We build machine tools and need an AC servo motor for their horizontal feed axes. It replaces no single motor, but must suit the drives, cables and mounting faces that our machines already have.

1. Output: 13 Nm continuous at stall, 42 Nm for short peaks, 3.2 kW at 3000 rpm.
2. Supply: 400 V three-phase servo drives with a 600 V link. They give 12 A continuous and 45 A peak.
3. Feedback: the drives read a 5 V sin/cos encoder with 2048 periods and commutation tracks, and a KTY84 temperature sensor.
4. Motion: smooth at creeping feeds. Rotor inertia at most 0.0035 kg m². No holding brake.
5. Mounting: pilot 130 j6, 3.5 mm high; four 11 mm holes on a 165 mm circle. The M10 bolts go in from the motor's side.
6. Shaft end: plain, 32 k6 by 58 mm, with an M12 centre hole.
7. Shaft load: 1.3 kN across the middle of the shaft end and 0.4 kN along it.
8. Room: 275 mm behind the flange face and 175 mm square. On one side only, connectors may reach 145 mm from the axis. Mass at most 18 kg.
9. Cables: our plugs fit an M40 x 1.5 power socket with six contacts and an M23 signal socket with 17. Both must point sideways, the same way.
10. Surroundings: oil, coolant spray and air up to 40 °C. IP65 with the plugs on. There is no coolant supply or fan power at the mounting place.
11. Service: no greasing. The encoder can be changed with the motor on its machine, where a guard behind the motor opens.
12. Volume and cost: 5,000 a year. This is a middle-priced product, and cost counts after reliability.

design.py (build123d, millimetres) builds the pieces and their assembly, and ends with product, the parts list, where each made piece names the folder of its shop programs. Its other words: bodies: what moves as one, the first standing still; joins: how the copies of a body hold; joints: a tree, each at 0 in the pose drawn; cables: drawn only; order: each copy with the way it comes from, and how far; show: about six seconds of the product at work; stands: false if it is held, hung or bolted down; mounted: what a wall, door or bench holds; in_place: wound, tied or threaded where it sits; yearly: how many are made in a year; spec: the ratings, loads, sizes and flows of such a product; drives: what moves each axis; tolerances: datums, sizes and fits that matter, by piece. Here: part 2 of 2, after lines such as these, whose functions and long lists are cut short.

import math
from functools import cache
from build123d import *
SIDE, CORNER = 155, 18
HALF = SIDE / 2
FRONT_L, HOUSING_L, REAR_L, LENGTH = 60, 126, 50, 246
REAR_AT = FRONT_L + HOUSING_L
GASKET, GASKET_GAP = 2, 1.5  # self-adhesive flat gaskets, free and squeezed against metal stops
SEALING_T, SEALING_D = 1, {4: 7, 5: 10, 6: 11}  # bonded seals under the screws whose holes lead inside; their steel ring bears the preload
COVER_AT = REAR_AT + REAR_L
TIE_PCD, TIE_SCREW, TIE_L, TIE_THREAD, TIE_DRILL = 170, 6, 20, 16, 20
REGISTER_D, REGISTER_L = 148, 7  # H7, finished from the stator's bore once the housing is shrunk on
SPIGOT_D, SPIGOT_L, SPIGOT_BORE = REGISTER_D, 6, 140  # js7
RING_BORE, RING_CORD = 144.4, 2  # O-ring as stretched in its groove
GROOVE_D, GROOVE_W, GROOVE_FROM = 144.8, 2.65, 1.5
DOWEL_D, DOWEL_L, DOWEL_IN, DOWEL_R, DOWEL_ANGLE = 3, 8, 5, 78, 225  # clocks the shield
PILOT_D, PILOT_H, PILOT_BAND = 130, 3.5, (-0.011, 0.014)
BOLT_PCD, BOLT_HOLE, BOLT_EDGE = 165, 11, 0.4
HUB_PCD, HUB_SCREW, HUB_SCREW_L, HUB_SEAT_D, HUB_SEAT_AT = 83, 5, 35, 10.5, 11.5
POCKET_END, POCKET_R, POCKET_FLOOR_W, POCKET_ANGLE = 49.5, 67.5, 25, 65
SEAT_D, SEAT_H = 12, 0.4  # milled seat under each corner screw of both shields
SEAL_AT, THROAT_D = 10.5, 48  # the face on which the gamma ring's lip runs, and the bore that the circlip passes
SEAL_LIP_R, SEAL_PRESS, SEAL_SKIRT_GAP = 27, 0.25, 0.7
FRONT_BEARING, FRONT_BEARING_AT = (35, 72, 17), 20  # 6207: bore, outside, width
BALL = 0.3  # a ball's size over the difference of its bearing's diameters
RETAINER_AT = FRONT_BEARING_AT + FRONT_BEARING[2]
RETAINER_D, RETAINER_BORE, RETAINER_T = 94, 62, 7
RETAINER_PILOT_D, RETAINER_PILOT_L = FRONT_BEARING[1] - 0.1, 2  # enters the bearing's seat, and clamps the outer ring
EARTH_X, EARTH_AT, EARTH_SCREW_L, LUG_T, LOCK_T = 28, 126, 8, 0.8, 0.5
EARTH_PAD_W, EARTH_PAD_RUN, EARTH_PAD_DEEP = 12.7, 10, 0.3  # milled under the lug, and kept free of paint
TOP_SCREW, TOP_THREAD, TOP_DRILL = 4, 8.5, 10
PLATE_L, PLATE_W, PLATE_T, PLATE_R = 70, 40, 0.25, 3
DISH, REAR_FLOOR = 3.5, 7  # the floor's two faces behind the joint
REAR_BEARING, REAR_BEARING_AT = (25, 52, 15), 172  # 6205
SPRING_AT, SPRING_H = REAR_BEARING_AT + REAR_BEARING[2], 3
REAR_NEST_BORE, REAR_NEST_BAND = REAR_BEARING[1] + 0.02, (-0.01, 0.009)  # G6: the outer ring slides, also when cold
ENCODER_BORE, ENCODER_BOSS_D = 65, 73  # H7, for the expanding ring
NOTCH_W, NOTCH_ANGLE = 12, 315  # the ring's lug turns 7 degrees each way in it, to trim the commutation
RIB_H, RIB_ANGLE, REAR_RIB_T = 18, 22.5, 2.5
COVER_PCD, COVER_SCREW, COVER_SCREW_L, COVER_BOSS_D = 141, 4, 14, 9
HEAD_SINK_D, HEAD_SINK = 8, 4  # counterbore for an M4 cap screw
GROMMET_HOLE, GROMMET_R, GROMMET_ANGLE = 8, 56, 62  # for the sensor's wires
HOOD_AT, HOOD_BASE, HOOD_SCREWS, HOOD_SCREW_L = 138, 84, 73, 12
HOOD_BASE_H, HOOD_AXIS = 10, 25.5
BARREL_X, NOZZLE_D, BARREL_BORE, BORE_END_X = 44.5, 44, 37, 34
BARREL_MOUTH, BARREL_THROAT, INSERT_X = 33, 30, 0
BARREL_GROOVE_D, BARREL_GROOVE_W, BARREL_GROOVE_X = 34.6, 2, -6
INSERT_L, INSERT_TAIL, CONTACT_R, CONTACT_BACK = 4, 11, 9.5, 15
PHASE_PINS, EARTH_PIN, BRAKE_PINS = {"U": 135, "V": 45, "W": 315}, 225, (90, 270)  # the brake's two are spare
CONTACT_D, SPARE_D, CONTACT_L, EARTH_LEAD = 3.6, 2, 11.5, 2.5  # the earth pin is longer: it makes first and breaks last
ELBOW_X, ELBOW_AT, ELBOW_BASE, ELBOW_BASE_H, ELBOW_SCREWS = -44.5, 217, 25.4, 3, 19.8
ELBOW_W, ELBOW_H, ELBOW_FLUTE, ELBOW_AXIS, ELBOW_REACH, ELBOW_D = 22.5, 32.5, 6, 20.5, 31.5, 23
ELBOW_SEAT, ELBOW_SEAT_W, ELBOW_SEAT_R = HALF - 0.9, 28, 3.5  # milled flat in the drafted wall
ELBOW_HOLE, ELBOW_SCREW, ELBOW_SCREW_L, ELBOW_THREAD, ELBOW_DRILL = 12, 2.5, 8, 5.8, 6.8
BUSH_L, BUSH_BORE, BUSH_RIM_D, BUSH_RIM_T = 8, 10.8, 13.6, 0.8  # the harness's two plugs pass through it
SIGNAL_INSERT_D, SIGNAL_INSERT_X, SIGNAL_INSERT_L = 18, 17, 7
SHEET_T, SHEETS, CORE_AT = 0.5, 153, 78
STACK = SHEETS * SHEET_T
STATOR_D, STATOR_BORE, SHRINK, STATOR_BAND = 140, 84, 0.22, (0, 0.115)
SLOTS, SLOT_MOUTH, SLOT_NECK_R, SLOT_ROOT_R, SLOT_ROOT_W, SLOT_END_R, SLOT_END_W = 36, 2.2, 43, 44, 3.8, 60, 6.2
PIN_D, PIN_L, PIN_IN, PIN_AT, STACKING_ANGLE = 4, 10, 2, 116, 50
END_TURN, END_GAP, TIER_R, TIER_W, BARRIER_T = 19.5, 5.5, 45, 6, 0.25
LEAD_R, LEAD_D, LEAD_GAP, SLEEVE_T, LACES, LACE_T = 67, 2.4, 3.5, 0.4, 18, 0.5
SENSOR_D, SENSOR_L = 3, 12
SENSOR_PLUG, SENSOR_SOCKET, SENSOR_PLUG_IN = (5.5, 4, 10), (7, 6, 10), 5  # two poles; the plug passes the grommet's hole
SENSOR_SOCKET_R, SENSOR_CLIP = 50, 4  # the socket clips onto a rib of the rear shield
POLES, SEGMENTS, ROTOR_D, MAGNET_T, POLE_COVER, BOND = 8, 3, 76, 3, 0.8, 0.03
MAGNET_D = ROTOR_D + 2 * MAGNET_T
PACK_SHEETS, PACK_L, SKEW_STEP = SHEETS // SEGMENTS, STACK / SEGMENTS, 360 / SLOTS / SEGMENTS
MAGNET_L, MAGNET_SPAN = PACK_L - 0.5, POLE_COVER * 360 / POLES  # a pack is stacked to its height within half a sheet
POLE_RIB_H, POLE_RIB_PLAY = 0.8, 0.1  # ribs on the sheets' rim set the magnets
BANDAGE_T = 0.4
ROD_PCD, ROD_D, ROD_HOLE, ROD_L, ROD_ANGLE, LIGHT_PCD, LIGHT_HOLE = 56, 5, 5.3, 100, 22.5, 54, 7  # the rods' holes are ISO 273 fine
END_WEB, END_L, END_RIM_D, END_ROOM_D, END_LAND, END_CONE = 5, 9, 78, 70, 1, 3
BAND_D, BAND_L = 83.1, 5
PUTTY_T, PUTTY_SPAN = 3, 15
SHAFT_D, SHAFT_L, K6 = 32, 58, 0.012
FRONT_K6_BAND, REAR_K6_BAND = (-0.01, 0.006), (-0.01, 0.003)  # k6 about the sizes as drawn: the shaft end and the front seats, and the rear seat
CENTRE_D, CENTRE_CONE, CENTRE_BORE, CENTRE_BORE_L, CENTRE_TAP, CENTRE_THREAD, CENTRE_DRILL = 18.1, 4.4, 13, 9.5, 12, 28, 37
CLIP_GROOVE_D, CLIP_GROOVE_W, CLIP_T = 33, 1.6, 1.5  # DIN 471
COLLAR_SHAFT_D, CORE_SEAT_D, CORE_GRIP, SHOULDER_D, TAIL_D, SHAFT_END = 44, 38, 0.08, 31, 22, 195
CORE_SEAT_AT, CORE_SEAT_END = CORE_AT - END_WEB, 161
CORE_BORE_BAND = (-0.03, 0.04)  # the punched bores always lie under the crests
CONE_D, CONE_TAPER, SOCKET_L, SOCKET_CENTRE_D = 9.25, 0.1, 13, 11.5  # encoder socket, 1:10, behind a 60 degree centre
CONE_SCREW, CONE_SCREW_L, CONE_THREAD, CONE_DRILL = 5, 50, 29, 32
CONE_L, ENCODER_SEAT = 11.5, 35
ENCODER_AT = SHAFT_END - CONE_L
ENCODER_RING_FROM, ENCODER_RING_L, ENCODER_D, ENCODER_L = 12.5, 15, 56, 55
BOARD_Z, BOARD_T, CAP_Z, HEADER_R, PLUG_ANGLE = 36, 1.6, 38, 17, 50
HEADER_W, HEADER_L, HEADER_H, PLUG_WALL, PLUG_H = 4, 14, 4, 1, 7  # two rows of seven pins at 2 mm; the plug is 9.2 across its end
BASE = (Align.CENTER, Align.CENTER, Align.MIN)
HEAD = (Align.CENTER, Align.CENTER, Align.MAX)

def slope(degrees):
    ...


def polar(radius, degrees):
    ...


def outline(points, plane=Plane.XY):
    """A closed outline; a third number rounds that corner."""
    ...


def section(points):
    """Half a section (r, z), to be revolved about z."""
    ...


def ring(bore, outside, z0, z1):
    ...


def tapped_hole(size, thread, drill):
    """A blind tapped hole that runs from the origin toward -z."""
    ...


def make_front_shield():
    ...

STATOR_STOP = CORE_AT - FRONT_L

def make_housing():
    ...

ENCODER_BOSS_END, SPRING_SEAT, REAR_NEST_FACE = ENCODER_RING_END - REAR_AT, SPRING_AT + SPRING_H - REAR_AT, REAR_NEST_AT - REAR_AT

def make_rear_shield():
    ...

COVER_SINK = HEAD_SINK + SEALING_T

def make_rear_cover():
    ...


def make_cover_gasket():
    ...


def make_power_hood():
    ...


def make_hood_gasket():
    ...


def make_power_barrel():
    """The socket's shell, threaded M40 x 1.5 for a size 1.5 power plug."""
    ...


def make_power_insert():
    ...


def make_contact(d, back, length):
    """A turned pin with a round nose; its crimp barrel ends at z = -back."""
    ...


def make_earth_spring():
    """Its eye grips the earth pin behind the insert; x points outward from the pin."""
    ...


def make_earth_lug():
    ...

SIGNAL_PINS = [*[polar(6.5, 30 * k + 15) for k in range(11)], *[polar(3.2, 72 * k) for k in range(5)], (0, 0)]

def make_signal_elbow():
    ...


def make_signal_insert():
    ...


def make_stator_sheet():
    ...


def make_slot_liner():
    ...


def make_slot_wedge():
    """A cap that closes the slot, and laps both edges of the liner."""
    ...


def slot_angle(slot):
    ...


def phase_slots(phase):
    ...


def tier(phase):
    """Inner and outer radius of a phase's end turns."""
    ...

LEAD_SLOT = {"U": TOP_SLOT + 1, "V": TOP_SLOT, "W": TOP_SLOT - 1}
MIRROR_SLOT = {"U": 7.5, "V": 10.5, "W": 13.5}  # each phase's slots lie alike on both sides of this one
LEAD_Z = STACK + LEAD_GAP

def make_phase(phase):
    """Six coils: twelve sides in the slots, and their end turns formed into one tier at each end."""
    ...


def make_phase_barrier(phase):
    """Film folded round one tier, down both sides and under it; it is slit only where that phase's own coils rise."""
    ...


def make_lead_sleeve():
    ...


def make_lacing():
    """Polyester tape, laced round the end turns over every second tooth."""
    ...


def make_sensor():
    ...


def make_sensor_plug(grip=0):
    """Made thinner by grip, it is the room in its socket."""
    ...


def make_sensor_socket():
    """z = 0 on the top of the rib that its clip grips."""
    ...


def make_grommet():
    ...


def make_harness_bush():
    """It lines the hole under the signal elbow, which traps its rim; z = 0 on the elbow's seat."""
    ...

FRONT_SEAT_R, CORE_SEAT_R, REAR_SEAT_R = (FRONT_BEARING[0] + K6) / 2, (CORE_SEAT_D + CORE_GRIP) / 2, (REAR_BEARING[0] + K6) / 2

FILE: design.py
DRIVE_END_PATH = [(SHAFT_D / 2 - 1, -SHAFT_L), ((SHAFT_D + K6) / 2, 1 - SHAFT_L), ((SHAFT_D + K6) / 2, 0), (FRONT_SEAT_R - 0.5, 0), (FRONT_SEAT_R, 1), (FRONT_SEAT_R, RETAINER_AT),
                  (COLLAR_SHAFT_D / 2 - 0.5, RETAINER_AT), (COLLAR_SHAFT_D / 2, RETAINER_AT + 0.5), (COLLAR_SHAFT_D / 2, CORE_SEAT_AT)]
TAIL_PATH = [(TAIL_D / 2 - 0.5, SHAFT_END), (TAIL_D / 2, SHAFT_END - 0.5), (TAIL_D / 2, SPRING_AT + 1), (REAR_SEAT_R - 0.5, SPRING_AT + 1), (REAR_SEAT_R, SPRING_AT), (REAR_SEAT_R, REAR_BEARING_AT),
             (SHOULDER_D / 2, REAR_BEARING_AT), (SHOULDER_D / 2, CORE_SEAT_END), (CORE_SEAT_R - 0.5, CORE_SEAT_END), (CORE_SEAT_R, CORE_SEAT_END - 1), (CORE_SEAT_R, CORE_SEAT_AT), (COLLAR_SHAFT_D / 2, CORE_SEAT_AT)]
CENTRE_PATH = [(CENTRE_D / 2, -SHAFT_L), (CENTRE_BORE / 2, CENTRE_CONE - SHAFT_L), (CENTRE_BORE / 2, CENTRE_BORE_L - SHAFT_L)]
SOCKET_CENTRE_L = (SOCKET_CENTRE_D - CONE_D) / (2 * slope(30) - CONE_TAPER)
SOCKET_PATH = [(SOCKET_CENTRE_D / 2, SHAFT_END), *[((CONE_D - CONE_TAPER * depth) / 2, SHAFT_END - depth) for depth in (SOCKET_CENTRE_L, SOCKET_L)]]


def make_shaft():
    with BuildPart() as shaft:
        revolve(section([(0, CENTRE_BORE_L - SHAFT_L), *reversed(CENTRE_PATH), *DRIVE_END_PATH, *reversed(TAIL_PATH[:-1]), *SOCKET_PATH, (0, SHAFT_END - SOCKET_L)]), Axis.Z)
        revolve(ring(CLIP_GROOVE_D, COLLAR_SHAFT_D, FRONT_BEARING_AT - CLIP_GROOVE_W, FRONT_BEARING_AT), Axis.Z, mode=Mode.SUBTRACT)
        with Locations(Plane.YX.offset(SHAFT_L)):
            add(tapped_hole(CENTRE_TAP, CENTRE_THREAD, CENTRE_DRILL), mode=Mode.SUBTRACT)
        with Locations((0, 0, SHAFT_END)):
            add(tapped_hole(CONE_SCREW, CONE_THREAD, CONE_DRILL), mode=Mode.SUBTRACT)
    return shaft.part


# The rods clock the packs: the middle one by the first four holes, the front one by the second four, and the rear one by these too, turned over.
SKEW_TURN = 360 / POLES + SKEW_STEP
ROD_SPOTS = [polar(ROD_PCD / 2, ROD_ANGLE + turn + 90 * k) for turn in (0, SKEW_TURN) for k in range(4)]
LIGHT_SPOTS = [polar(LIGHT_PCD / 2, 360 * k / POLES) for k in range(POLES)]
MAGNET_SEAT_SPAN, POLE_RIB_D = MAGNET_SPAN + math.degrees(4 * POLE_RIB_PLAY / ROTOR_D), ROTOR_D + 2 * POLE_RIB_H


def make_rotor_sheet():
    with BuildSketch() as seat:
        add(outline([(0, 0), polar(ROTOR_D, -MAGNET_SEAT_SPAN / 2), polar(ROTOR_D, MAGNET_SEAT_SPAN / 2)]))
        Circle(ROTOR_D / 2, mode=Mode.SUBTRACT)
    with BuildPart() as sheet:
        with BuildSketch():
            Circle(POLE_RIB_D / 2)
            with PolarLocations(0, POLES):
                add(seat.sketch, mode=Mode.SUBTRACT)
            Circle(CORE_SEAT_D / 2, mode=Mode.SUBTRACT)
            with Locations(ROD_SPOTS):
                Circle(ROD_HOLE / 2, mode=Mode.SUBTRACT)
            with Locations(LIGHT_SPOTS):
                Circle(LIGHT_HOLE / 2, mode=Mode.SUBTRACT)
        extrude(amount=SHEET_T)
    return sheet.part


END_RIM_PATH = [(END_RIM_D / 2, END_L), (END_RIM_D / 2, END_LAND + END_CONE), (MAGNET_D / 2, END_LAND), (MAGNET_D / 2, 0)]
END_BORE_PATH = [(END_ROOM_D / 2, END_L), (END_ROOM_D / 2, END_WEB), (CORE_SEAT_D / 2 + 0.5, END_WEB), (CORE_SEAT_D / 2, END_WEB - 0.5), (CORE_SEAT_D / 2, 0.3), (CORE_SEAT_D / 2 + 0.3, 0)]


def make_end_plate():
    """L section; z = 0 bears on the core. The room inside its rim takes the balancing putty."""
    with BuildPart() as plate:
        revolve(section([*END_RIM_PATH, *reversed(END_BORE_PATH)]), Axis.Z)
        with PolarLocations(ROD_PCD / 2, 4):
            Hole(ROD_HOLE / 2)
    return plate.part


def make_magnet():
    with BuildPart() as magnet:
        revolve(Rot(0, 0, -MAGNET_SPAN / 2) * ring(ROTOR_D + 2 * BOND, MAGNET_D, -MAGNET_L / 2, MAGNET_L / 2), Axis.Z, MAGNET_SPAN)
    return magnet.part


def make_balancing_putty():
    """Its size and place are found for each rotor on the balancing machine."""
    with BuildPart() as putty:
        revolve(Rot(0, 0, -PUTTY_SPAN / 2) * ring(END_ROOM_D - 2 * PUTTY_T, END_ROOM_D, END_WEB, END_WEB + PUTTY_T), Axis.Z, PUTTY_SPAN)
    return putty.part


def make_bandage():
    under = [*[(r, -z) for r, z in END_RIM_PATH[:-1]], *[(r, STACK + z) for r, z in reversed(END_RIM_PATH[:-1])]]
    with BuildPart() as bandage:
        revolve(section([*under, *[(r + BANDAGE_T, z) for r, z in reversed(under)]]), Axis.Z)
    return bandage.part


BAND_BORE = END_RIM_D + 2 * BANDAGE_T - 0.06
BAND_RIM_PATH = [(BAND_D / 2 - 0.5, BAND_L), (BAND_D / 2, BAND_L - 0.5), (BAND_D / 2, 0)]
BAND_BORE_PATH = [(BAND_BORE / 2, BAND_L), (BAND_BORE / 2, 0.4), (BAND_BORE / 2 + 0.4, 0)]


def make_bandage_ring():
    with BuildPart() as band:
        revolve(section([*BAND_RIM_PATH, *reversed(BAND_BORE_PATH)]), Axis.Z)
    return band.part


RETAINER_L = RETAINER_PILOT_L + RETAINER_T
RETAINER_RIM_PATH = [(RETAINER_PILOT_D / 2 - 0.4, 0), (RETAINER_PILOT_D / 2, 0.4), (RETAINER_PILOT_D / 2, RETAINER_PILOT_L), (RETAINER_D / 2 - 0.5, RETAINER_PILOT_L),
                     (RETAINER_D / 2, RETAINER_PILOT_L + 0.5), (RETAINER_D / 2, RETAINER_L)]
RETAINER_BORE_PATH = [(RETAINER_BORE / 2 + 0.5, 0), (RETAINER_BORE / 2, 0.5), (RETAINER_BORE / 2, RETAINER_L)]


def make_retainer():
    with BuildPart() as retainer:
        revolve(section([*RETAINER_RIM_PATH, *reversed(RETAINER_BORE_PATH)]), Axis.Z)
        with PolarLocations(HUB_PCD / 2, 4):
            Hole(HUB_SCREW / 2)
    return retainer.part


def make_rating_plate():
    with BuildPart() as plate:
        with BuildSketch():
            RectangleRounded(PLATE_L, PLATE_W, PLATE_R)
        extrude(amount=PLATE_T)
    return plate.part


# ======== Bearings and seals, bought
def make_inner_ring(bore, outside, width):
    span = outside - bore
    with BuildPart() as inner:
        revolve(ring(bore, bore + 0.32 * span, 0, width), Axis.Z)
        chamfer(inner.edges().filter_by(GeomType.CIRCLE).group_by(SortBy.RADIUS)[0], 0.8)
        with Locations((0, 0, width / 2)):
            Torus((bore + outside) / 4, BALL * span / 2 + 0.02, mode=Mode.SUBTRACT)
    return inner.part


def make_outer_ring(bore, outside, width):
    """With its two shields, and its caged balls as one ring."""
    span = outside - bore
    with BuildPart() as outer:
        revolve(ring(outside - 0.32 * span, outside, 0, width), Axis.Z)
        chamfer(outer.edges().filter_by(GeomType.CIRCLE).group_by(SortBy.RADIUS)[-1], 0.8)
        for z in (0.5, width - 0.9):
            revolve(ring(bore + 0.32 * span + 0.6, outside - 2, z, z + 0.4), Axis.Z)
        with Locations((0, 0, width / 2)):
            Torus((bore + outside) / 4, BALL * span / 2)
    return outer.part


def make_circlip():
    r = CLIP_GROOVE_D / 2
    with BuildPart() as clip:
        with BuildSketch():
            with Locations((0, -0.9)):
                Circle(r + 3)
            with Locations((-3.6, r + 2.4), (3.6, r + 2.4)):
                Circle(2.8)
                Circle(1.25, mode=Mode.SUBTRACT)
            Circle(r, mode=Mode.SUBTRACT)
            Rectangle(2, 2 * r, align=(Align.CENTER, Align.MIN), mode=Mode.SUBTRACT)
        extrude(amount=CLIP_T)
    return clip.part


def make_wave_spring():
    """Three waves of 135 N/mm, 4.1 high when free; it is drawn only 0.3 higher than its room."""
    thick, over = 0.8, 0.15
    rise = (SPRING_H + 2 * over - thick) / 2
    rims = [Edge.make_spline([Vector(*polar(r, a), rise * (1 + math.cos(math.radians(3 * a))) - over) for a in range(0, 360, 10)], periodic=True) for r in (22, 25.5)]
    with BuildPart() as spring:
        add(Solid.extrude(Face.make_surface_from_curves(*rims), (0, 0, thick)))
    return spring.part


def make_lip_seal():
    """The gamma ring's rubber. It turns with its case, and its lip presses lightly on the hub's face, so that it may run dry; z = 0 on the flange face."""
    root, tip = FRONT_BEARING[0] / 2 + 1, SEAL_AT + SEAL_PRESS
    with BuildPart() as seal:
        revolve(section([(root, 6.5), (22.8, 6.5), (22.8, 7.2), (SEAL_LIP_R + 0.4, tip - 0.7), (SEAL_LIP_R, tip), (SEAL_LIP_R - 0.5, tip), (22, 8), (21.2, 9), (root, 9)]), Axis.Z)
    return seal.part


def make_flinger():
    """The gamma ring's pressed case, which turns in the hub's recess; z = 0 on the flange face."""
    r, skirt = FRONT_BEARING[0] / 2 - 0.02, SEAL_AT - SEAL_SKIRT_GAP
    with BuildPart() as flinger:
        revolve(section([(r, 2.5), (r + 1.3, 2.5), (r + 1.3, 5.5, 0.5), (22.3, 5.5), (23.3, 4, 0.5), (29, 5.5, 0.8), (29, skirt), (28, skirt), (28, 6.3), (23.8, 5.2), (22.9, 6.5), (r, 6.5, 1)]), Axis.Z)
    return flinger.part


def make_o_ring(bore, cord):
    with BuildPart() as seal:
        Torus((bore + cord) / 2, cord / 2)
    return seal.part


# ======== Encoder, bought: z = 0 at the tip of its cone
def make_encoder_shaft():
    """The hollow taper shaft with its code disc."""
    tip, hub = (CONE_D - CONE_TAPER * CONE_L) / 2, ENCODER_RING_FROM
    with BuildPart() as shaft:
        revolve(section([(2.65, 0), (tip, 0), (tip + CONE_TAPER * hub / 2, hub), (6, hub), (6, 32), (22, 32), (22, 33), (6, 33), (6, 44), (4.6, 44), (4.6, ENCODER_SEAT), (2.65, ENCODER_SEAT)]), Axis.Z)
    return shaft.part


def make_encoder_body():
    """The bearing housing, its spring coupling and the expanding ring."""
    r, near, far = ENCODER_D / 2, ENCODER_RING_FROM, ENCODER_RING_FROM + ENCODER_RING_L
    with BuildPart() as body:
        revolve(section([(6.05, near + 2), (13, near + 2), (13, far), (r, far), (r, CAP_Z), (r - 2, CAP_Z), (r - 2, BOARD_Z), (r - 3.5, BOARD_Z), (r - 3.5, 31), (6.05, 31)]), Axis.Z)
        revolve(section([(r + 1, near), (ENCODER_BORE / 2 - 0.5, near), (ENCODER_BORE / 2 + 0.01, near + 1), (ENCODER_BORE / 2 + 0.01, far), (r + 1, far)]), Axis.Z)
        with BuildSketch(Plane.XY.offset(near + 2.5)):
            Rectangle(43, 43, rotation=45)
            Rectangle(33, 33, rotation=45, mode=Mode.SUBTRACT)
            Rectangle(2 * r - 4, 6)
            Circle(12, mode=Mode.SUBTRACT)
        extrude(amount=0.6)
        with Locations(Rot(0, 0, NOTCH_ANGLE)):
            with Locations((33, 0, far)):
                Box(5, 3, 7, align=HEAD)  # lug
            with Locations((-30.1, 0, far)):
                Box(6, 1, ENCODER_RING_L, align=HEAD, mode=Mode.SUBTRACT)  # slit
                Cylinder(1.9, 2.5, align=BASE)  # head of the M2.5 screw whose wedge spreads the slit
    return body.part


def make_encoder_board():
    """The ring-shaped scanning board with its chips and 14-pin header."""
    with BuildPart() as board:
        revolve(ring(14, ENCODER_D - 4, 0, BOARD_T), Axis.Z)
        with Locations((0, 0, BOARD_T)):
            with PolarLocations(HEADER_R, 1, PLUG_ANGLE):
                Box(HEADER_W, HEADER_L, HEADER_H, align=BASE)
                with Locations((HEADER_W / 2, HEADER_L / 4)):
                    Box(2 * PLUG_WALL, 1.6, HEADER_H, align=BASE)  # key
            with PolarLocations(HEADER_R, 3, PLUG_ANGLE + 110, 210):
                Box(8, 8, 1.4, align=BASE)
            with PolarLocations(23, 12, PLUG_ANGLE + 45, 290):
                Box(2, 3.2, 1, align=BASE)
    return board.part


def make_encoder_plug():
    with BuildPart() as plug:
        Box(HEADER_W + 2 * PLUG_WALL, HEADER_L + 2 * PLUG_WALL, PLUG_H, align=BASE)
        chamfer(plug.edges().group_by(Axis.Z)[-1], 0.6)
        Box(HEADER_W - 0.04, HEADER_L, HEADER_H - 1, align=BASE, mode=Mode.SUBTRACT)  # grips the header
        with Locations((HEADER_W / 2, HEADER_L / 4)):
            Box(2 * PLUG_WALL, 2, HEADER_H - 1, align=BASE, mode=Mode.SUBTRACT)  # slot for its key
    return plug.part


CABLE_Z = BOARD_Z + BOARD_T + PLUG_H - 1.5


def make_encoder_cap():
    r = ENCODER_D / 2
    with BuildPart() as cap:
        revolve(section([(0, ENCODER_L), (r, ENCODER_L, 3), (r, CAP_Z), (r - 1.5, CAP_Z), (r - 1.5, ENCODER_L - 1.5, 1.5), (0, ENCODER_L - 1.5)]), Axis.Z)
        revolve(ring(15, 16, ENCODER_L - 0.5, ENCODER_L), Axis.Z, mode=Mode.SUBTRACT)
        with Locations((0, 0, ENCODER_L)):
            Box(10, 1.6, 1.6, mode=Mode.SUBTRACT)  # slot of the screw plug
        with Locations((0, 0, CAP_Z)):
            with PolarLocations(r, 1, PLUG_ANGLE):
                Box(8, 7, CABLE_Z - CAP_Z + 3.5, align=BASE, mode=Mode.SUBTRACT)  # cable exit
    return cap.part


# ======== Screws, nuts and pins, bought
def make_cap_screw(d, length):
    """ISO 4762."""
    head, key = {2.5: (4.5, 2), 4: (7, 3), 5: (8.5, 4), 6: (10, 5)}[d]
    tip = min(0.12 * d, 0.6)
    with BuildPart() as screw:
        revolve(section([(0, -length), (d / 2 - tip, -length), (d / 2, tip - length), (d / 2, 0), (head / 2, 0), (head / 2, 0.9 * d), (head / 2 - 0.1 * d + 0.05, d), (0, d)]), Axis.Z)
        with BuildSketch(Plane.XY.offset(d)):
            RegularPolygon(key / 2, 6, major_radius=False)
        extrude(amount=-0.55 * d, mode=Mode.SUBTRACT)
    return screw.part


def make_pin(d, z0, z1, tip):
    with BuildPart() as pin:
        revolve(section([(0, z0), (d / 2 - tip, z0), (d / 2, z0 + tip), (d / 2, z1 - tip), (d / 2 - tip, z1), (0, z1)]), Axis.Z)
    return pin.part


def make_washer(bore, outside, thick):
    with BuildPart() as washer:
        revolve(ring(bore, outside, 0, thick), Axis.Z)
    return washer.part


def make_bonded_seal(d):
    """A steel ring whose rubber lip holds on to the screw's thread; both are drawn as one."""
    lip, outside = d / 2 + 0.02, SEALING_D[d] / 2
    with BuildPart() as seal:
        revolve(section([(lip, 0.4 * SEALING_T), (lip + 0.3, 0), (outside, 0), (outside, SEALING_T), (lip + 0.3, SEALING_T), (lip, 0.6 * SEALING_T)]), Axis.Z)
    return seal.part


def make_nut():
    """ISO 4032 M5."""
    with BuildPart() as nut:
        with BuildSketch():
            RegularPolygon(4, 6, major_radius=False)
        extrude(amount=4.7)
        revolve(section([(2.5, 0), (4, 0), (4.7, 0.5), (4.7, 4.2), (4, 4.7), (2.5, 4.7)]), Axis.Z, mode=Mode.INTERSECT)
    return nut.part


# ======== Places
AXIS = Plane((0, 0, HALF), x_dir=(-1, 0, 0), z_dir=(0, 1, 0)).location
FORWARD = Rot(0, 180, 0)
HOOD = Location((0, HOOD_AT, SIDE))
EARTH = Location((EARTH_X, EARTH_AT, SIDE - EARTH_PAD_DEEP), (0, 0, 180))
SOCKET = HOOD * Plane((BARREL_X, 0, HOOD_AXIS), x_dir=(0, 0, 1), z_dir=(1, 0, 0)).location
ELBOW = Location((ELBOW_X, ELBOW_AT, HALF + ELBOW_SEAT))
SIGNAL = ELBOW * Plane((SIGNAL_INSERT_X, 0, ELBOW_AXIS), x_dir=(0, 0, 1), z_dir=(1, 0, 0)).location
CORE_END = CORE_AT + STACK
SENSOR_ANGLE = 35  # between two laces
SQUEEZE = (GASKET - GASKET_GAP) / 2
RING_MID = GROOVE_FROM + GROOVE_W / 2


def at(depth, angle=0, radius=0):
    """A place on the motor's axis or beside it, turned about that axis."""
    return AXIS * Location((0, 0, depth), (0, 0, angle)) * Pos(radius, 0, 0)


def in_pack(k):
    """The place of the rotor's sheet k."""
    depth = CORE_AT + k * SHEET_T
    return [at(depth, -SKEW_TURN), at(depth), at(depth + SHEET_T, SKEW_STEP) * Rot(180, 0, 0)][k // PACK_SHEETS]


def on_tier(phase):
    """The places of a phase's barriers, at the front and at the rear."""
    return [at(CORE_AT, 2 * slot_angle(MIRROR_SLOT[phase]) - 180) * FORWARD, at(CORE_END)]


def four(depth, pcd, start=0):
    return [at(depth, start + 90 * k, pcd / 2) for k in range(4)]


def square(place, pitch, z):
    return [place * Pos(sx * pitch / 2, sy * pitch / 2, z) for sx, sy in ((1, 1), (-1, 1), (-1, -1), (1, -1))]


MAGNET_PLACES = [at(CORE_AT + (pack + 0.5) * PACK_L, 360 * pole / POLES + (pack - 1) * SKEW_STEP) for pack in range(SEGMENTS) for pole in range(POLES)]

SENSOR = at(CORE_END + END_TURN, SENSOR_ANGLE, sum(tier("W")) / 2)
SENSOR_JOINT = at(REAR_AT + RIB_H, RIB_ANGLE, SENSOR_SOCKET_R)
GROMMET = at(REAR_AT + DISH, GROMMET_ANGLE, GROMMET_R)

if __name__ == "__main__":
    stator_sheet, rotor_sheet, liner, wedge, magnet = make_stator_sheet(), make_rotor_sheet(), make_slot_liner(), make_slot_wedge(), make_magnet()
    barrier, sleeve, lacing, putty = {phase: make_phase_barrier(phase) for phase in "UVW"}, make_lead_sleeve(), make_lacing(), make_balancing_putty()
    end_plate, bandage_ring, shield_ring = make_end_plate(), make_bandage_ring(), make_o_ring(RING_BORE, RING_CORD)
    tie_screw, hub_screw = make_cap_screw(TIE_SCREW, TIE_L), make_cap_screw(HUB_SCREW, HUB_SCREW_L)
    hood_screw, cover_screw, elbow_screw = make_cap_screw(TOP_SCREW, HOOD_SCREW_L), make_cap_screw(COVER_SCREW, COVER_SCREW_L), make_cap_screw(ELBOW_SCREW, ELBOW_SCREW_L)
    rod, nut, dowel = make_pin(ROD_D, -ROD_L, 0, 0.6), make_nut(), make_pin(DOWEL_D, 0, DOWEL_L, 0.3)
    power_pin, brake_pin, signal_pin = make_contact(CONTACT_D, CONTACT_BACK, CONTACT_L), make_contact(SPARE_D, CONTACT_BACK - 2, CONTACT_L), make_contact(1, 2, 13)
    sealing = {d: make_bonded_seal(d) for d in SEALING_D}
    both_ends = [at(CORE_AT) * FORWARD, at(CORE_END)]
    assembly = Compound(children=[
        at(FRONT_L) * make_housing(),  # Housing-1
        at(0, 45) * make_front_shield(),  # Front shield-1
        at(REAR_AT) * make_rear_shield(),  # Rear shield-1
        at(COVER_AT) * make_rear_cover(),  # Rear cover-1
        at(COVER_AT - SQUEEZE) * make_cover_gasket(),  # Cover gasket-1
        *[at(depth) * shield_ring for depth in (FRONT_L + RING_MID, REAR_AT - RING_MID)],  # Shield O-ring
        *[at(depth, DOWEL_ANGLE, DOWEL_R) * dowel for depth in (FRONT_L + DOWEL_IN - DOWEL_L, REAR_AT - DOWEL_IN)],  # Dowel
        *[place * FORWARD * tie_screw for place in four(POCKET_END, TIE_PCD, 45)],  # Front screw
        *[place * sealing[TIE_SCREW] for place in four(REAR_AT + REAR_FLOOR - SEAT_H, TIE_PCD, 45)],  # Rear sealing ring
        *[place * tie_screw for place in four(REAR_AT + REAR_FLOOR - SEAT_H + SEALING_T, TIE_PCD, 45)],  # Rear screw
        *[place * sealing[COVER_SCREW] for place in four(LENGTH - COVER_SINK, COVER_PCD)],  # Cover sealing ring
        *[place * cover_screw for place in four(LENGTH - HEAD_SINK, COVER_PCD)],  # Cover screw
        Plane((HALF, FRONT_L + HOUSING_L / 2, HALF), x_dir=(0, 1, 0), z_dir=(1, 0, 0)).location * make_rating_plate(),  # Rating plate-1
        *[at(CORE_AT + k * SHEET_T, 90 - STACKING_ANGLE) * stator_sheet for k in range(SHEETS)],  # Stator sheet
        Location((0, PIN_AT, HALF + STATOR_D / 2 - PIN_IN)) * make_pin(PIN_D, 0, PIN_L, 0.4),  # Stator pin-1
        *[at(CORE_AT, slot_angle(k)) * liner for k in range(SLOTS)],  # Slot liner
        *[at(CORE_AT, slot_angle(k)) * wedge for k in range(SLOTS)],  # Slot wedge
        at(CORE_AT) * make_phase("U"),  # Winding U-1
        at(CORE_AT) * make_phase("V"),  # Winding V-1
        at(CORE_AT) * make_phase("W"),  # Winding W-1
        *[place * barrier["U"] for place in on_tier("U")],  # Inner phase barrier
        *[place * barrier["V"] for place in on_tier("V")],  # Middle phase barrier
        *[place * barrier["W"] for place in on_tier("W")],  # Outer phase barrier
        *[at(CORE_AT + LEAD_Z, slot_angle(LEAD_SLOT[phase]), SLOT_END_R) * Rot(0, 90, 0) * sleeve for phase in "UV"],  # Lead sleeve
        *[place * lacing for place in both_ends],  # Lacing
        SENSOR * make_sensor(),  # Temperature sensor-1
        GROMMET * make_grommet(),  # Grommet-1
        SENSOR_JOINT * make_sensor_socket(),  # Sensor socket-1
        SENSOR_JOINT * Pos(0, 0, SENSOR_SOCKET[2] - SENSOR_PLUG_IN) * make_sensor_plug(),  # Sensor plug-1
        at(0) * make_shaft(),  # Shaft-1
        *[in_pack(k) * rotor_sheet for k in range(SHEETS)],  # Rotor sheet
        *[place * end_plate for place in (at(CORE_AT, ROD_ANGLE) * FORWARD, at(CORE_END, ROD_ANGLE))],  # End plate
        *[place * rod for place in four(CORE_AT + (STACK + ROD_L) / 2, ROD_PCD, ROD_ANGLE)],  # Rotor rod
        *[place * FORWARD * nut for place in four(CORE_AT - END_WEB, ROD_PCD, ROD_ANGLE)],  # Front rod nut
        *[place * nut for place in four(CORE_END + END_WEB, ROD_PCD, ROD_ANGLE)],  # Rear rod nut
        *[place * magnet for place in MAGNET_PLACES],  # Magnet
        at(CORE_AT) * make_bandage(),  # Bandage-1
        *[place * Pos(0, 0, END_L - BAND_L) * bandage_ring for place in both_ends],  # Bandage ring
        *[place * Rot(0, 0, turn) * putty for place, turn in zip(both_ends, (90, 270))],  # Balancing putty
        at(FRONT_BEARING_AT) * make_inner_ring(*FRONT_BEARING),  # Front bearing inner-1
        at(FRONT_BEARING_AT) * make_outer_ring(*FRONT_BEARING),  # Front bearing outer-1
        at(REAR_BEARING_AT) * make_inner_ring(*REAR_BEARING),  # Rear bearing inner-1
        at(REAR_BEARING_AT) * make_outer_ring(*REAR_BEARING),  # Rear bearing outer-1
        at(FRONT_BEARING_AT - CLIP_T) * make_circlip(),  # Circlip-1
        at(RETAINER_AT) * make_retainer(),  # Bearing retainer-1
        *[place * FORWARD * sealing[HUB_SCREW] for place in four(HUB_SEAT_AT, HUB_PCD)],  # Hub sealing ring
        *[place * FORWARD * hub_screw for place in four(HUB_SEAT_AT - SEALING_T, HUB_PCD)],  # Retainer screw
        at(SPRING_AT) * make_wave_spring(),  # Wave spring-1
        at(0) * make_lip_seal(),  # Lip seal-1
        at(0) * make_flinger(),  # Flinger-1
        at(ENCODER_AT) * make_encoder_shaft(),  # Encoder shaft-1
        at(ENCODER_AT) * make_encoder_body(),  # Encoder body-1
        at(ENCODER_AT + BOARD_Z) * make_encoder_board(),  # Encoder board-1
        at(ENCODER_AT) * make_encoder_cap(),  # Encoder cap-1
        at(ENCODER_AT + BOARD_Z + BOARD_T + 1, PLUG_ANGLE, HEADER_R) * make_encoder_plug(),  # Encoder plug-1
        at(ENCODER_AT + ENCODER_SEAT) * make_cap_screw(CONE_SCREW, CONE_SCREW_L),  # Encoder screw-1
        HOOD * make_power_hood(),  # Power hood-1
        HOOD * Pos(0, 0, -SQUEEZE) * make_hood_gasket(),  # Hood gasket-1
        *[place * hood_screw for place in square(HOOD, HOOD_SCREWS, HOOD_BASE_H - HEAD_SINK)],  # Hood screw
        SOCKET * make_power_barrel(),  # Power barrel-1
        SOCKET * Pos(0, 0, BARREL_GROOVE_X + BARREL_GROOVE_W / 2) * make_o_ring(34.3, 1.5),  # Barrel O-ring-1
        SOCKET * Pos(0, 0, INSERT_X) * make_power_insert(),  # Power insert-1
        *[SOCKET * Pos(polar(CONTACT_R, a)) * power_pin for a in PHASE_PINS.values()],  # Power contact
        SOCKET * Pos(polar(CONTACT_R, EARTH_PIN)) * make_contact(CONTACT_D, CONTACT_BACK, CONTACT_L + EARTH_LEAD),  # Earth contact-1
        SOCKET * Rot(0, 0, EARTH_PIN) * Pos(CONTACT_R, 0, -INSERT_TAIL) * make_earth_spring(),  # Earth spring-1
        *[SOCKET * Pos(polar(CONTACT_R, a)) * brake_pin for a in BRAKE_PINS],  # Spare contact
        EARTH * make_earth_lug(),  # Earth lug-1
        EARTH * Pos(0, 0, LUG_T) * make_washer(4.3, 9, LOCK_T),  # Earth washer-1
        EARTH * Pos(0, 0, LUG_T + LOCK_T) * make_cap_screw(TOP_SCREW, EARTH_SCREW_L),  # Earth screw-1
        ELBOW * make_harness_bush(),  # Harness bush-1
        ELBOW * make_signal_elbow(),  # Signal elbow-1
        ELBOW * Pos(0, 0, 0.575) * make_o_ring(15, 1.5),  # Elbow O-ring-1
        *[place * elbow_screw for place in square(ELBOW, ELBOW_SCREWS, ELBOW_BASE_H)],  # Elbow screw
        SIGNAL * make_signal_insert(),  # Signal insert-1
        *[SIGNAL * Pos(spot) * signal_pin for spot in SIGNAL_PINS],  # Signal contact
    ])


# ======== The product
def copies(name, count, first=1):
    return [f"{name}-{k}" for k in range(first, first + count)]


def made(folder, material, finish, **more):
    return {"folder": folder, "material": material, "finish": finish, **more}


def bought(name, material, finish, grams, **more):
    return {"bought": name, "material": material, "finish": finish, "grams": grams, **more}


def cap_screw(d, length, finish="blackened steel"):
    return {"bought": f"ISO4762 M{d}x{length}", "finish": finish}


def sealing_ring(d):
    return bought(f"bonded sealing washer M{d} x {SEALING_D[d]} x {SEALING_T}, steel with a self-centring FKM lip", "steel DC01", "zinc steel", round(0.005 * (SEALING_D[d] ** 2 - d * d), 2))


def fit(size, d, *heights):
    return [{"at": [d / 2, 0, z], "size": size} for z in heights]


def put(names, way, travel):
    return {"put": names if isinstance(names, list) else [names], "from": way, "travel": travel}


def wound(name):
    return {"put": [name], "in_place": "wound"}


def stacked(name, sheets):
    return {"group": name, "steps": [{"put": sheets[:1]}, *[put(sheet, BACK, 2) for sheet in sheets[1:]]]}


def sealed_screws(screw, seal, way, travel):
    """Four screws, each with its bonded seal captive on it."""
    under = [-v for v in way]
    return [step for k in range(1, 5) for step in ({"group": f"{screw.lower()} {k}", "steps": [{"put": [f"{screw}-{k}"]}, put(f"{seal}-{k}", under, HUB_SCREW_L)]},
                                                   put(f"@{screw.lower()} {k}", way, travel))]


def spot(place, *offset):
    return [round(v, 2) for v in (place * Pos(offset or (0, 0, 0))).position]


def way(place, *direction):
    return [round(v, 3) for v in (place * Pos(*direction)).position - place.position]


def cable(d, finish, *points):
    return {"d": d, "finish": finish, "through": [["frame", *point] for point in points]}


def to_contact(pin, turn=None):
    """The last run of a power lead to its contact; from the point turn, it first makes half a turn in the hood."""
    end = spot(SOCKET * Pos(polar(CONTACT_R, pin)), 0, 0, -CONTACT_BACK)
    if not turn:
        return [(end, RIGHT)]
    start, back = Vector(turn), Vector(turn[0], *end[1:])
    apex = (start + back) / 2 - Vector((back - start).length / 2, 0, 0)
    return [(turn, LEFT), (spot(Pos(apex)), spot(Pos((back - start).normalized()))), (spot(Pos(back)), RIGHT), (end, RIGHT)]


def phase_lead(phase, finish, *points):
    tail = at(CORE_AT + LEAD_Z, slot_angle(LEAD_SLOT[phase]), LEAD_R)
    return cable(2.6, finish, (spot(tail), way(tail, 1, 0, 0)), *points)


FRONT, BACK, UP, DOWN, RIGHT, LEFT = [0, -1, 0], [0, 1, 0], [0, 0, 1], [0, 0, -1], [1, 0, 0], [-1, 0, 0]
PAINT = "#474b4d paint"
STATOR_SHEETS, ROTOR_SHEETS, MAGNETS = copies("Stator sheet", SHEETS), copies("Rotor sheet", SHEETS), copies("Magnet", POLES * SEGMENTS)
ENCODER = "incremental encoder ERN 1387 with expanding ring clamp, sin/cos 2048 with commutation tracks, 5 V 130 mA"
WIRE = "enamelled copper winding wire 3 x 0.75 mm, class F, 108 turns, 400 V 10.7 A"
# C3 clearance leaves room for the press on the shaft and for the warmer inner rings.
GREASE = "filled for life with high-temperature polyurea grease"
FRONT_BEARING_NAME, REAR_BEARING_NAME = f"deep-groove ball bearing 6207-2Z/C3 35x72x17, {GREASE}", f"deep-groove ball bearing 6205-2Z/C3 25x52x15, {GREASE}"
GAMMA_RING = "gamma ring 35x58, axial shaft seal with an FKM lip in a yellow zinc case"
PACKS = [ROTOR_SHEETS[k * PACK_SHEETS:(k + 1) * PACK_SHEETS] for k in range(SEGMENTS)]
BARRIERS = {"U": "Inner phase barrier", "V": "Middle phase barrier", "W": "Outer phase barrier"}
POWER_CONTACTS = [*copies("Power contact", 3), *copies("Spare contact", 2)]
SPIGOT_LANDS = (GROOVE_FROM / 2, (GROOVE_FROM + GROOVE_W + SPIGOT_L) / 2)
THROUGH_HOOD = [[-32, 0, 0], [0, 0, -45]]
PLUG = at(ENCODER_AT + CABLE_Z, PLUG_ANGLE, HEADER_R)

product = {
    "name": "AC servo motor 1FT6082, 13 Nm, 3000 rpm",
    "yearly": 5000,
    "pieces": {
        "Housing": made("housing", "aluminium 6063-T6", PAINT),
        "Front shield": made("front_shield", "aluminium A356", PAINT),
        "Rear shield": made("rear_shield", "aluminium A380", PAINT),
        "Rear cover": made("rear_cover", "aluminium A380", PAINT),
        "Power hood": made("power_hood", "aluminium A380", "#5a5c5c paint"),
        "Power barrel": made("power_barrel", "brass C360", "nickel"),
        "Cover gasket": made("cover_gasket", "rubber FKM", "#3c4042 rubber"),
        "Hood gasket": made("hood_gasket", "rubber FKM", "#3c4042 rubber"),
        "Rating plate": made("rating_plate", "PET", "#c4c6c8 plastic"),
        "Stator sheet": made("stator_sheet", "electrical steel M400-50A", "steel"),
        "Rotor sheet": made("rotor_sheet", "electrical steel M400-50A", "steel"),
        "Shaft": made("shaft", "steel C45", "steel"),
        "End plate": made("end_plate", "aluminium 6061-T6", "aluminium"),
        "Bandage ring": made("bandage_ring", "stainless steel 304", "stainless steel"),
        "Bearing retainer": made("bearing_retainer", "steel C45", "zinc steel"),
        **{f"Winding {phase}": bought(WIRE, "copper", "copper", grams) for phase, grams in zip("UVW", (470, 490, 510))},
        "Slot liner": bought("aramid-polyester slot liner 0.25 mm, class F", "PET", "#e8dfc4 plastic", 0.8),
        "Slot wedge": bought("polyester slot cap wedge with 3 mm legs, class F", "PET", "#f0ede4 plastic", 0.5),
        **{name: bought(f"aramid-polyester phase insulation {BARRIER_T} x 35 x {round(math.pi * sum(tier(phase)))}, class F", "PET", "#f0ede4 plastic", 3.5, flexible=True) for phase, name in BARRIERS.items()},
        "Lead sleeve": bought("glass-braid insulating sleeving 2.4 x 0.4, 4 kV, class F", "glass fibre", "#e8dfc4 plastic", 0.05),
        "Lacing": bought("polyester lacing tape 2 x 0.5", "fabric", "white fabric", 2),
        "Temperature sensor": bought("temperature sensor KTY84-130, 2 mA, sleeved", "PET", "#e0c040 plastic", 0.15),
        "Sensor plug": bought("keyed 2-pole wire plug, 2 mm pitch", "PA6-GF30 V0", "#e8e4d8 plastic", 0.3),
        "Sensor socket": bought("keyed 2-pole wire socket with edge clip, 2 mm pitch", "PA6-GF30 V0", "#e8e4d8 plastic", 0.6),
        "Magnet": bought(f"NdFeB arc magnet N38UH, R41 x R38 x 36 deg x {MAGNET_L:.1f}, supplied unmagnetised", "NdFeB", "nickel", 13.7),
        "Bandage": bought("glass-fibre epoxy banding tape 0.4 mm", "glass fibre", "#c9c08a plastic", 18),
        "Balancing putty": bought("epoxy resin balancing putty, class F", "resin", "#3f6fb0 plastic", 0.15),
        "Rotor rod": {"bought": f"ROD M{ROD_D}x{ROD_L}"},
        "Front rod nut": {"bought": f"ISO4032 M{ROD_D}"},
        "Rear rod nut": {"bought": f"ISO4032 M{ROD_D}"},
        "Front bearing inner": bought(FRONT_BEARING_NAME, "bearing steel 100Cr6", "steel", 85),
        "Front bearing outer": bought(FRONT_BEARING_NAME, "bearing steel 100Cr6", "steel", 205),
        "Rear bearing inner": bought(REAR_BEARING_NAME, "bearing steel 100Cr6", "steel", 38),
        "Rear bearing outer": bought(REAR_BEARING_NAME, "bearing steel 100Cr6", "steel", 92),
        "Circlip": bought("circlip DIN 471 35x1.5", "spring steel", "blackened steel", 4, flexible=True),
        "Wave spring": bought("wave spring washer 51x44x0.8, free height 4.1, 150 N at 3", "spring steel", "blackened steel", 3.3, flexible=True),
        "Lip seal": bought(GAMMA_RING, "rubber FKM", "#4a3226 rubber", 3.5),
        "Flinger": bought(GAMMA_RING, "steel DC01", "brass", 22),
        "Shield O-ring": bought("O-ring 144x2 FKM", "rubber FKM", "black rubber", 2.7),
        "Barrel O-ring": bought("O-ring 34x1.5 FKM", "rubber FKM", "black rubber", 0.4),
        "Elbow O-ring": bought("O-ring 15x1.5 FKM", "rubber FKM", "black rubber", 0.2),
        "Grommet": bought("slit cable grommet 8 x 3.5", "silicone", "black rubber", 0.4),
        "Harness bush": bought(f"flanged cable bush {ELBOW_HOLE} x {BUSH_BORE} x {BUSH_L}", "silicone", "black rubber", 0.3),
        "Dowel": {"bought": f"ISO2338 {DOWEL_D}x{DOWEL_L}"},
        "Stator pin": {"bought": f"ISO2338 {PIN_D}x{PIN_L}"},
        "Hub sealing ring": sealing_ring(HUB_SCREW),
        "Rear sealing ring": sealing_ring(TIE_SCREW),
        "Cover sealing ring": sealing_ring(COVER_SCREW),
        "Earth washer": {"bought": f"DIN137 M{TOP_SCREW}"},
        "Front screw": cap_screw(TIE_SCREW, TIE_L),
        "Rear screw": cap_screw(TIE_SCREW, TIE_L),
        "Cover screw": cap_screw(COVER_SCREW, COVER_SCREW_L),
        "Retainer screw": cap_screw(HUB_SCREW, HUB_SCREW_L, "brass"),
        "Hood screw": cap_screw(TOP_SCREW, HOOD_SCREW_L),
        "Elbow screw": cap_screw(ELBOW_SCREW, ELBOW_SCREW_L),
        "Earth screw": cap_screw(TOP_SCREW, EARTH_SCREW_L, "zinc steel"),
        "Encoder screw": cap_screw(CONE_SCREW, CONE_SCREW_L),
        "Encoder shaft": bought(ENCODER, "stainless steel 303", "stainless steel", 35),
        "Encoder body": bought(ENCODER, "aluminium 6061-T6", "aluminium", 155),
        "Encoder board": bought(ENCODER, "FR4", "#1f6b3a plastic", 12),
        "Encoder cap": bought(ENCODER, "zinc", "zinc", 48),
        "Encoder plug": bought("keyed 14-pin board plug of the encoder harness, 5 V", "PBT-GF30 V0", "#e8e4d8 plastic", 1.2),
        "Power insert": bought("contact insert for M40 power socket, 6 poles, 630 V", "PA6-GF30 V0", "#d9701e plastic", 14),
        "Power contact": bought("crimp pin contact 3.6 mm, 75 A", "brass C360", "gold", 2.2),
        "Earth contact": bought("leading earth crimp pin contact 3.6 mm, 75 A", "brass C360", "gold", 2.4),
        "Earth spring": bought("earth contact spring for the shell of an M40 power socket", "phosphor bronze", "tin", 0.2, flexible=True),
        "Spare contact": bought("crimp pin contact 2 mm, 30 A", "brass C360", "gold", 0.7),
        "Earth lug": bought("ring terminal lug M4, 1.5 mm2", "copper", "tin", 0.8),
        "Signal elbow": bought("angled flange socket M23 x 1, shell", "zinc", PAINT, 80),
        "Signal insert": bought("contact insert for M23 signal socket, 17 poles", "PA6-GF30 V0", "#2e8b57 plastic", 2.4),
        "Signal contact": bought("crimp pin contact 1 mm, 7 A", "brass C360", "gold", 0.1),
    },
    "tolerances": {
        "Housing": {"features": [*fit("H7", REGISTER_D, REGISTER_L / 2, HOUSING_L - REGISTER_L / 2), *fit("H7", STATOR_D, STATOR_STOP + STACK / 2)]},
        "Front shield": {"features": [*fit("js7", SPIGOT_D, *[FRONT_L + z for z in SPIGOT_LANDS]), *fit(PILOT_BAND, PILOT_D, -PILOT_H / 2)]},
        "Rear shield": {"features": [*fit("js7", SPIGOT_D, *[-z for z in SPIGOT_LANDS]), *fit(REAR_NEST_BAND, REAR_NEST_BORE, (REAR_NEST_FACE + SPRING_SEAT) / 2)]},
        "Shaft": {"features": [*fit(FRONT_K6_BAND, SHAFT_D + K6, -SHAFT_L / 2), *fit(FRONT_K6_BAND, 2 * FRONT_SEAT_R, SEAL_AT, (FRONT_BEARING_AT + RETAINER_AT) / 2),
                               *fit(REAR_K6_BAND, 2 * REAR_SEAT_R, (REAR_BEARING_AT + SPRING_AT) / 2)]},
        "Stator sheet": {"features": fit(STATOR_BAND, STATOR_D + SHRINK, SHEET_T / 2)},
        "Rotor sheet": {"features": fit(CORE_BORE_BAND, CORE_SEAT_D, SHEET_T / 2)},
    },
    "bodies": {
        "frame": ["Housing-1"],
        "rotor": ["Shaft-1", *ROTOR_SHEETS, *copies("End plate", 2), *copies("Rotor rod", 4), *copies("Front rod nut", 4), *copies("Rear rod nut", 4), *MAGNETS, "Bandage-1",
                  *copies("Bandage ring", 2), *copies("Balancing putty", 2), "Front bearing inner-1", "Rear bearing inner-1", "Circlip-1", "Flinger-1", "Lip seal-1", "Encoder shaft-1", "Encoder screw-1"],
    },
    # The corner screws take 8 Nm and the retainer screws 4.5 Nm, which press their bonded seals on the aluminium with 155 MPa at most.
    # Every screw and rod nut but the earth screw is also set with threadlocker, which no join names
    "joins": [
        *[[sheet, "Housing-1", "press"] for sheet in STATOR_SHEETS],  # shrunk on
        *[[*pair, "glue"] for pack in (STATOR_SHEETS, *PACKS) for pair in zip(pack, pack[1:])],  # their bonding varnish is baked under pressure
        # The resin bonds all of the wound stator to all that it touches; one partner is named for each piece
        *[[f"{name}-{slot + 1}", f"Winding {phase}-1", "glue"] for name in ("Slot liner", "Slot wedge") for phase in "UVW" for slot in phase_slots(phase)],
        *[[name, STATOR_SHEETS[SHEETS // 2], "glue"] for name in copies("Slot liner", SLOTS)],
        *[[name, f"Winding {phase}-1", "glue"] for phase in "UVW" for name in copies(BARRIERS[phase], 2)],
        *[[name, f"Winding {phase}-1", "glue"] for name, phase in zip(copies("Lead sleeve", 2), "UV")],
        *[[name, "Winding W-1", "tie"] for name in copies("Lacing", 2)],
        ["Temperature sensor-1", "Winding W-1", "glue"],
        *[[name, "Shaft-1", "press"] for name in [*ROTOR_SHEETS, *copies("End plate", 2), "Front bearing inner-1", "Rear bearing inner-1", "Flinger-1"]],
        # A magnet is bonded to all sheets under it, and the bandage to all magnets; one is named for each
        *[[name, PACKS[k // POLES][PACK_SHEETS // 2], "glue"] for k, name in enumerate(MAGNETS)],
        ["Bandage-1", "Magnet-1", "glue"],
        *[[name, "Bandage-1", "press"] for name in copies("Bandage ring", 2)],  # shrunk onto the soft tape, and then baked with it
        *[[*pair, "glue"] for pair in zip(copies("Balancing putty", 2), copies("End plate", 2))],
        ["Cover gasket-1", "Rear cover-1", "glue"],
        ["Hood gasket-1", "Power hood-1", "glue"],
        *[[name, "Housing-1", "press"] for name in [*copies("Dowel", 2), "Stator pin-1"]],
        ["Encoder body-1", "Rear shield-1", "clamp"],  # its slit ring slides in, and is then spread in the bore
        ["Harness bush-1", "Rear shield-1", "press"],
        ["Sensor socket-1", "Rear shield-1", "clamp"],
        ["Power barrel-1", "Power hood-1", "press"],
        ["Power insert-1", "Power barrel-1", "snap"],
        # These bought parts plug or click into each other, by contacts and catches that are not drawn
        ["Encoder plug-1", "Encoder board-1", "press"],
        ["Sensor plug-1", "Sensor socket-1", "press"],
        *[[name, "Power insert-1", "press"] for name in [*POWER_CONTACTS, "Earth contact-1"]],
        ["Earth spring-1", "Earth contact-1", "press"],
        ["Signal insert-1", "Signal elbow-1", "press"],
        *[[name, "Signal insert-1", "press"] for name in copies("Signal contact", len(SIGNAL_PINS))],
        ["Rating plate-1", "Housing-1", "glue"],
    ],
    "joints": [{"name": "shaft", "type": "hinge", "on": "frame", "moves": "rotor", "at": [0, FRONT_BEARING_AT, HALF], "axis": FRONT}],
    "drives": [{"joint": "shaft", "by": ["Winding U-1", "Magnet-1"], "rated": 13, "peak": 42, "speed": 18000, "brake": False}],
    # Rails. Power: three phases from the inverter in the cabinet (600 V link), 400 V, 8.7 A rated, 10.7 A at stall, 41 A for under a second;
    #   M40 contacts of 75 A, and sleeved class F leads of 1.5 mm2 to the tails of U, V and W, whose other ends are welded in star.
    # Earth: the leading M40 contact, by its lead to the lug on the housing's bare pad, and by its spring to the barrel, whose knurl bites into the hood's bare bore.
    # Signal: 5 V, 130 mA from the drive's encoder input; M23 contacts and a shielded 14-core harness (supply, sense, tracks A, B, R, C, D) to the encoder's plug.
    # Sensor: 2 mA from the drive's temperature input; two M23 contacts and a twisted pair to the sensor socket; from its plug through the grommet to the KTY84.
    # There is no brake or fan. Fuses, overload trip and emergency stop belong to the inverter in the cabinet.
    # The power leads lie in loops, so that the hood lifts off. The elbow comes with its harness made up: both plugs pass the bush endwise, their cores trailing.
    "cables": [
        phase_lead("U", "black rubber", ([9, 153.5, 156], [-0.55, -0.5, 0.65]), *to_contact(PHASE_PINS["U"], [-12, 145, 162])),
        phase_lead("V", "brown rubber", ([-3, 155, 158], [-0.45, -0.33, 0.83]), *to_contact(PHASE_PINS["V"], [-19, 149, 167.5])),
        phase_lead("W", "grey rubber", ([-13, 156.5, 155], [-0.3, -0.1, 0.95]), ([-24, 154, 174], [-0.15, -0.25, 0.95]), ([-11, 145.5, 187], [0.98, -0.15, 0.05]), *to_contact(PHASE_PINS["W"])),
        cable(2.6, "#9bb52a rubber", (spot(EARTH, 13, 0, 2.1), LEFT), *to_contact(EARTH_PIN, [0, EARTH_AT, SIDE + 3])),
        cable(4.5, "grey rubber", (spot(PLUG, HEADER_W / 2 + PLUG_WALL, 0, 0), way(PLUG, 1, 0, 0)), (spot(PLUG, 16, 0, 0), way(PLUG, 1, 0, 0)), (spot(ELBOW, 0, 1.5, -10), UP), (spot(ELBOW, 0, 1.5, 5.5), UP),
              (spot(SIGNAL, 0, 0, -2), RIGHT)),
        cable(1.8, "white rubber", (spot(SENSOR, 0, SENSOR_L / 2, 1), way(SENSOR, 0, 1, 0)), (spot(GROMMET, 0, 0, -2), BACK), (spot(GROMMET, 0, 0, 7), BACK),
              ([-30, 207, 118], [-0.3, 0.5, -0.8]), ([-35, 219, 108], BACK), ([-40.5, 227, 102.5], [-0.7, 0, -0.7]),
              (spot(SENSOR_JOINT, 0, 0, SENSOR_SOCKET[2] - SENSOR_PLUG_IN + SENSOR_PLUG[2]), FRONT)),
        cable(1.8, "white rubber", (spot(SENSOR_JOINT, SENSOR_SOCKET[0] / 2, 0, 2.5), way(SENSOR_JOINT, 1, 0, 0)), ([-58, 209, 110], UP), (spot(ELBOW, 0, -3, -10), UP), (spot(ELBOW, 0, -3, 6), UP),
              (spot(SIGNAL, *SIGNAL_PINS[12], -2), RIGHT)),
    ],
    "order": [
        {"put": ["Housing-1"]},
        put("Dowel-1", FRONT, 10),
        put("Dowel-2", BACK, 10),
        put("Stator pin-1", UP, 12),
        stacked("stator core", STATOR_SHEETS),
        # Each phase is drawn in together with its wedges. The laced stator is tested at 1800 V and soaked in resin, which is not drawn
        {"group": "stator", "steps": [
            {"put": ["@stator core"]},
            put(copies("Slot liner", SLOTS), BACK, 85),
            *[step for phase in "WVU" for step in (put([f"Slot wedge-{slot + 1}" for slot in phase_slots(phase)], BACK, 105), wound(f"Winding {phase}-1"), *map(wound, copies(BARRIERS[phase], 2)))],
            *[put(name, way(at(0, slot_angle(LEAD_SLOT[phase])), 1, 0, 0), 10) for name, phase in zip(copies("Lead sleeve", 2), "UV")],
            *map(wound, copies("Lacing", 2)),
            put("Temperature sensor-1", BACK, 10)]},
        put("@stator", BACK, 135),  # when the housing has cooled, its registers are finished
        *[stacked(f"pack {k + 1}", pack) for k, pack in enumerate(PACKS)],
        {"group": "rotor core", "steps": [
            {"put": ["End plate-1"]},
            put(copies("Rotor rod", 4), BACK, 15),
            put(copies("Front rod nut", 4), FRONT, 15),
            *[put(f"@pack {k + 1}", BACK, 90 - k * PACK_L) for k in range(SEGMENTS)],
            put("End plate-2", BACK, 15),
            put(copies("Rear rod nut", 4), BACK, 15)]},
        # The bearing is clamped in its shield on the bench, where the retainer lies open.
        {"group": "front", "steps": [
            {"put": ["Front shield-1"]},
            put(["Front bearing inner-1", "Front bearing outer-1"], BACK, 50),
            put("Bearing retainer-1", BACK, 35),
            *sealed_screws("Retainer screw", "Hub sealing ring", FRONT, 45),
            put("Shield O-ring-1", BACK, 10)]},
        {"group": "rotor", "steps": [
            {"put": ["Shaft-1"]},
            put("@rotor core", BACK, 130),  # pressed on at 160 C, at which the end plates pass the knurl freely
            *[put(name, way(place, 1, 0, 0), 10) for name, place in zip(MAGNETS, MAGNET_PLACES)],
            wound("Bandage-1"),
            put("Bandage ring-1", FRONT, 140),
            put("Bandage ring-2", BACK, 45),
            # The bandaged rotor is magnetised to eight poles in a fixture, and balanced to G2.5 in the planes of its two end plates.
            *[{"put": [name], "in_place": "poured"} for name in copies("Balancing putty", 2)],
            put(["Rear bearing inner-1", "Rear bearing outer-1"], BACK, 30),
            put("@front", FRONT, 130),  # a sleeve presses on the inner ring, through the hub
            put("Circlip-1", FRONT, 85),
            put(["Flinger-1", "Lip seal-1"], FRONT, 70)]},  # the shaft's rear end stands on the anvil, and the sleeve stops on the hub, which sets the lip
        put("@rotor", FRONT, 140),
        *[{"put": [name], "path": [[0, -TIE_L - 1, 0], way(place, 25, 0, 0)]} for name, place in zip(copies("Front screw", 4), four(0, TIE_PCD, 45))],
        {"group": "rear", "steps": [{"put": ["Rear shield-1"]}, put("Shield O-ring-2", FRONT, 20), put("Wave spring-1", FRONT, 25), put("Grommet-1", FRONT, 20), put("Harness bush-1", UP, 10)]},
        put("@rear", BACK, 30),
        *sealed_screws("Rear screw", "Rear sealing ring", BACK, 70),
        put("Earth lug-1", UP, 10),
        put("Earth washer-1", UP, 10),
        put("Earth screw-1", UP, 15),
        {"group": "earth pin", "steps": [{"put": ["Earth contact-1"]}, put("Earth spring-1", LEFT, 6)]},
        # The contacts are crimped on their leads beforehand, and click into the insert from inside the open hood.
        {"group": "hood", "steps": [
            {"put": ["Power barrel-1"]},
            put("Barrel O-ring-1", LEFT, 12),
            put("Power hood-1", LEFT, 15),
            put("Hood gasket-1", DOWN, 5),
            put("Power insert-1", RIGHT, 35),
            {"put": POWER_CONTACTS, "path": THROUGH_HOOD},
            {"put": ["@earth pin"], "path": THROUGH_HOOD}]},
        put("@hood", UP, 15),
        put(copies("Hood screw", 4), UP, 20),

        # Direct current from U to V and W locks the rotor on a pole. The encoder's shaft is turned to the zero of tracks C and D before its screw draws the cone in,
        # and the body is then trimmed in its notch before its ring is spread.
        put(["Encoder shaft-1", "Encoder body-1", "Encoder board-1"], BACK, 60),
        put("Encoder screw-1", BACK, 70),
        {"group": "elbow", "steps": [
            {"put": ["Signal insert-1"]},
            put(copies("Signal contact", len(SIGNAL_PINS)), LEFT, 16),
            put("Signal elbow-1", LEFT, 20),
            put("Elbow O-ring-1", DOWN, 5)]},
        put("@elbow", UP, 10),
        put(copies("Elbow screw", 4), UP, 40),
        put("Sensor socket-1", BACK, 40),
        put("Sensor plug-1", BACK, 30),
        put("Encoder plug-1", BACK, 20),
        put("Encoder cap-1", BACK, 25),
        {"group": "cover", "steps": [{"put": ["Rear cover-1"]}, put("Cover gasket-1", FRONT, 10)]},
        put("@cover", BACK, 15),
        *sealed_screws("Cover screw", "Cover sealing ring", BACK, 20),
        put("Rating plate-1", RIGHT, 5),
    ],
    "show": [{"move": {"shaft": 90}, "seconds": 0.8}, {"move": {"shaft": 1170}, "seconds": 2.5, "steady": True}, {"move": {"shaft": 450}, "seconds": 1.5}, {"move": {"shaft": 0}, "seconds": 1.2}],
    # In service the flange is bolted to the machine by four M10, which take the torque and the loads on the shaft.
    "stands": False,
    "mounted": ["Front shield-1"],
    "spec": {"size": [SIDE, LENGTH + SHAFT_L, 205], "grams": 15000, "volts": 400, "watts": 3200, "ip": 65, "mates": [["Front shield-1", f"PCD {BOLT_PCD}"]],
             "loads": [{"on": "Shaft-1", "newtons": 1300, "way": [0, 0, -1], "at": [0, -SHAFT_L / 2, HALF]}, {"on": "Shaft-1", "newtons": 400, "way": BACK, "at": [0, -SHAFT_L, HALF]},
                       {"joint": "shaft", "newton_metres": 42}]},
}
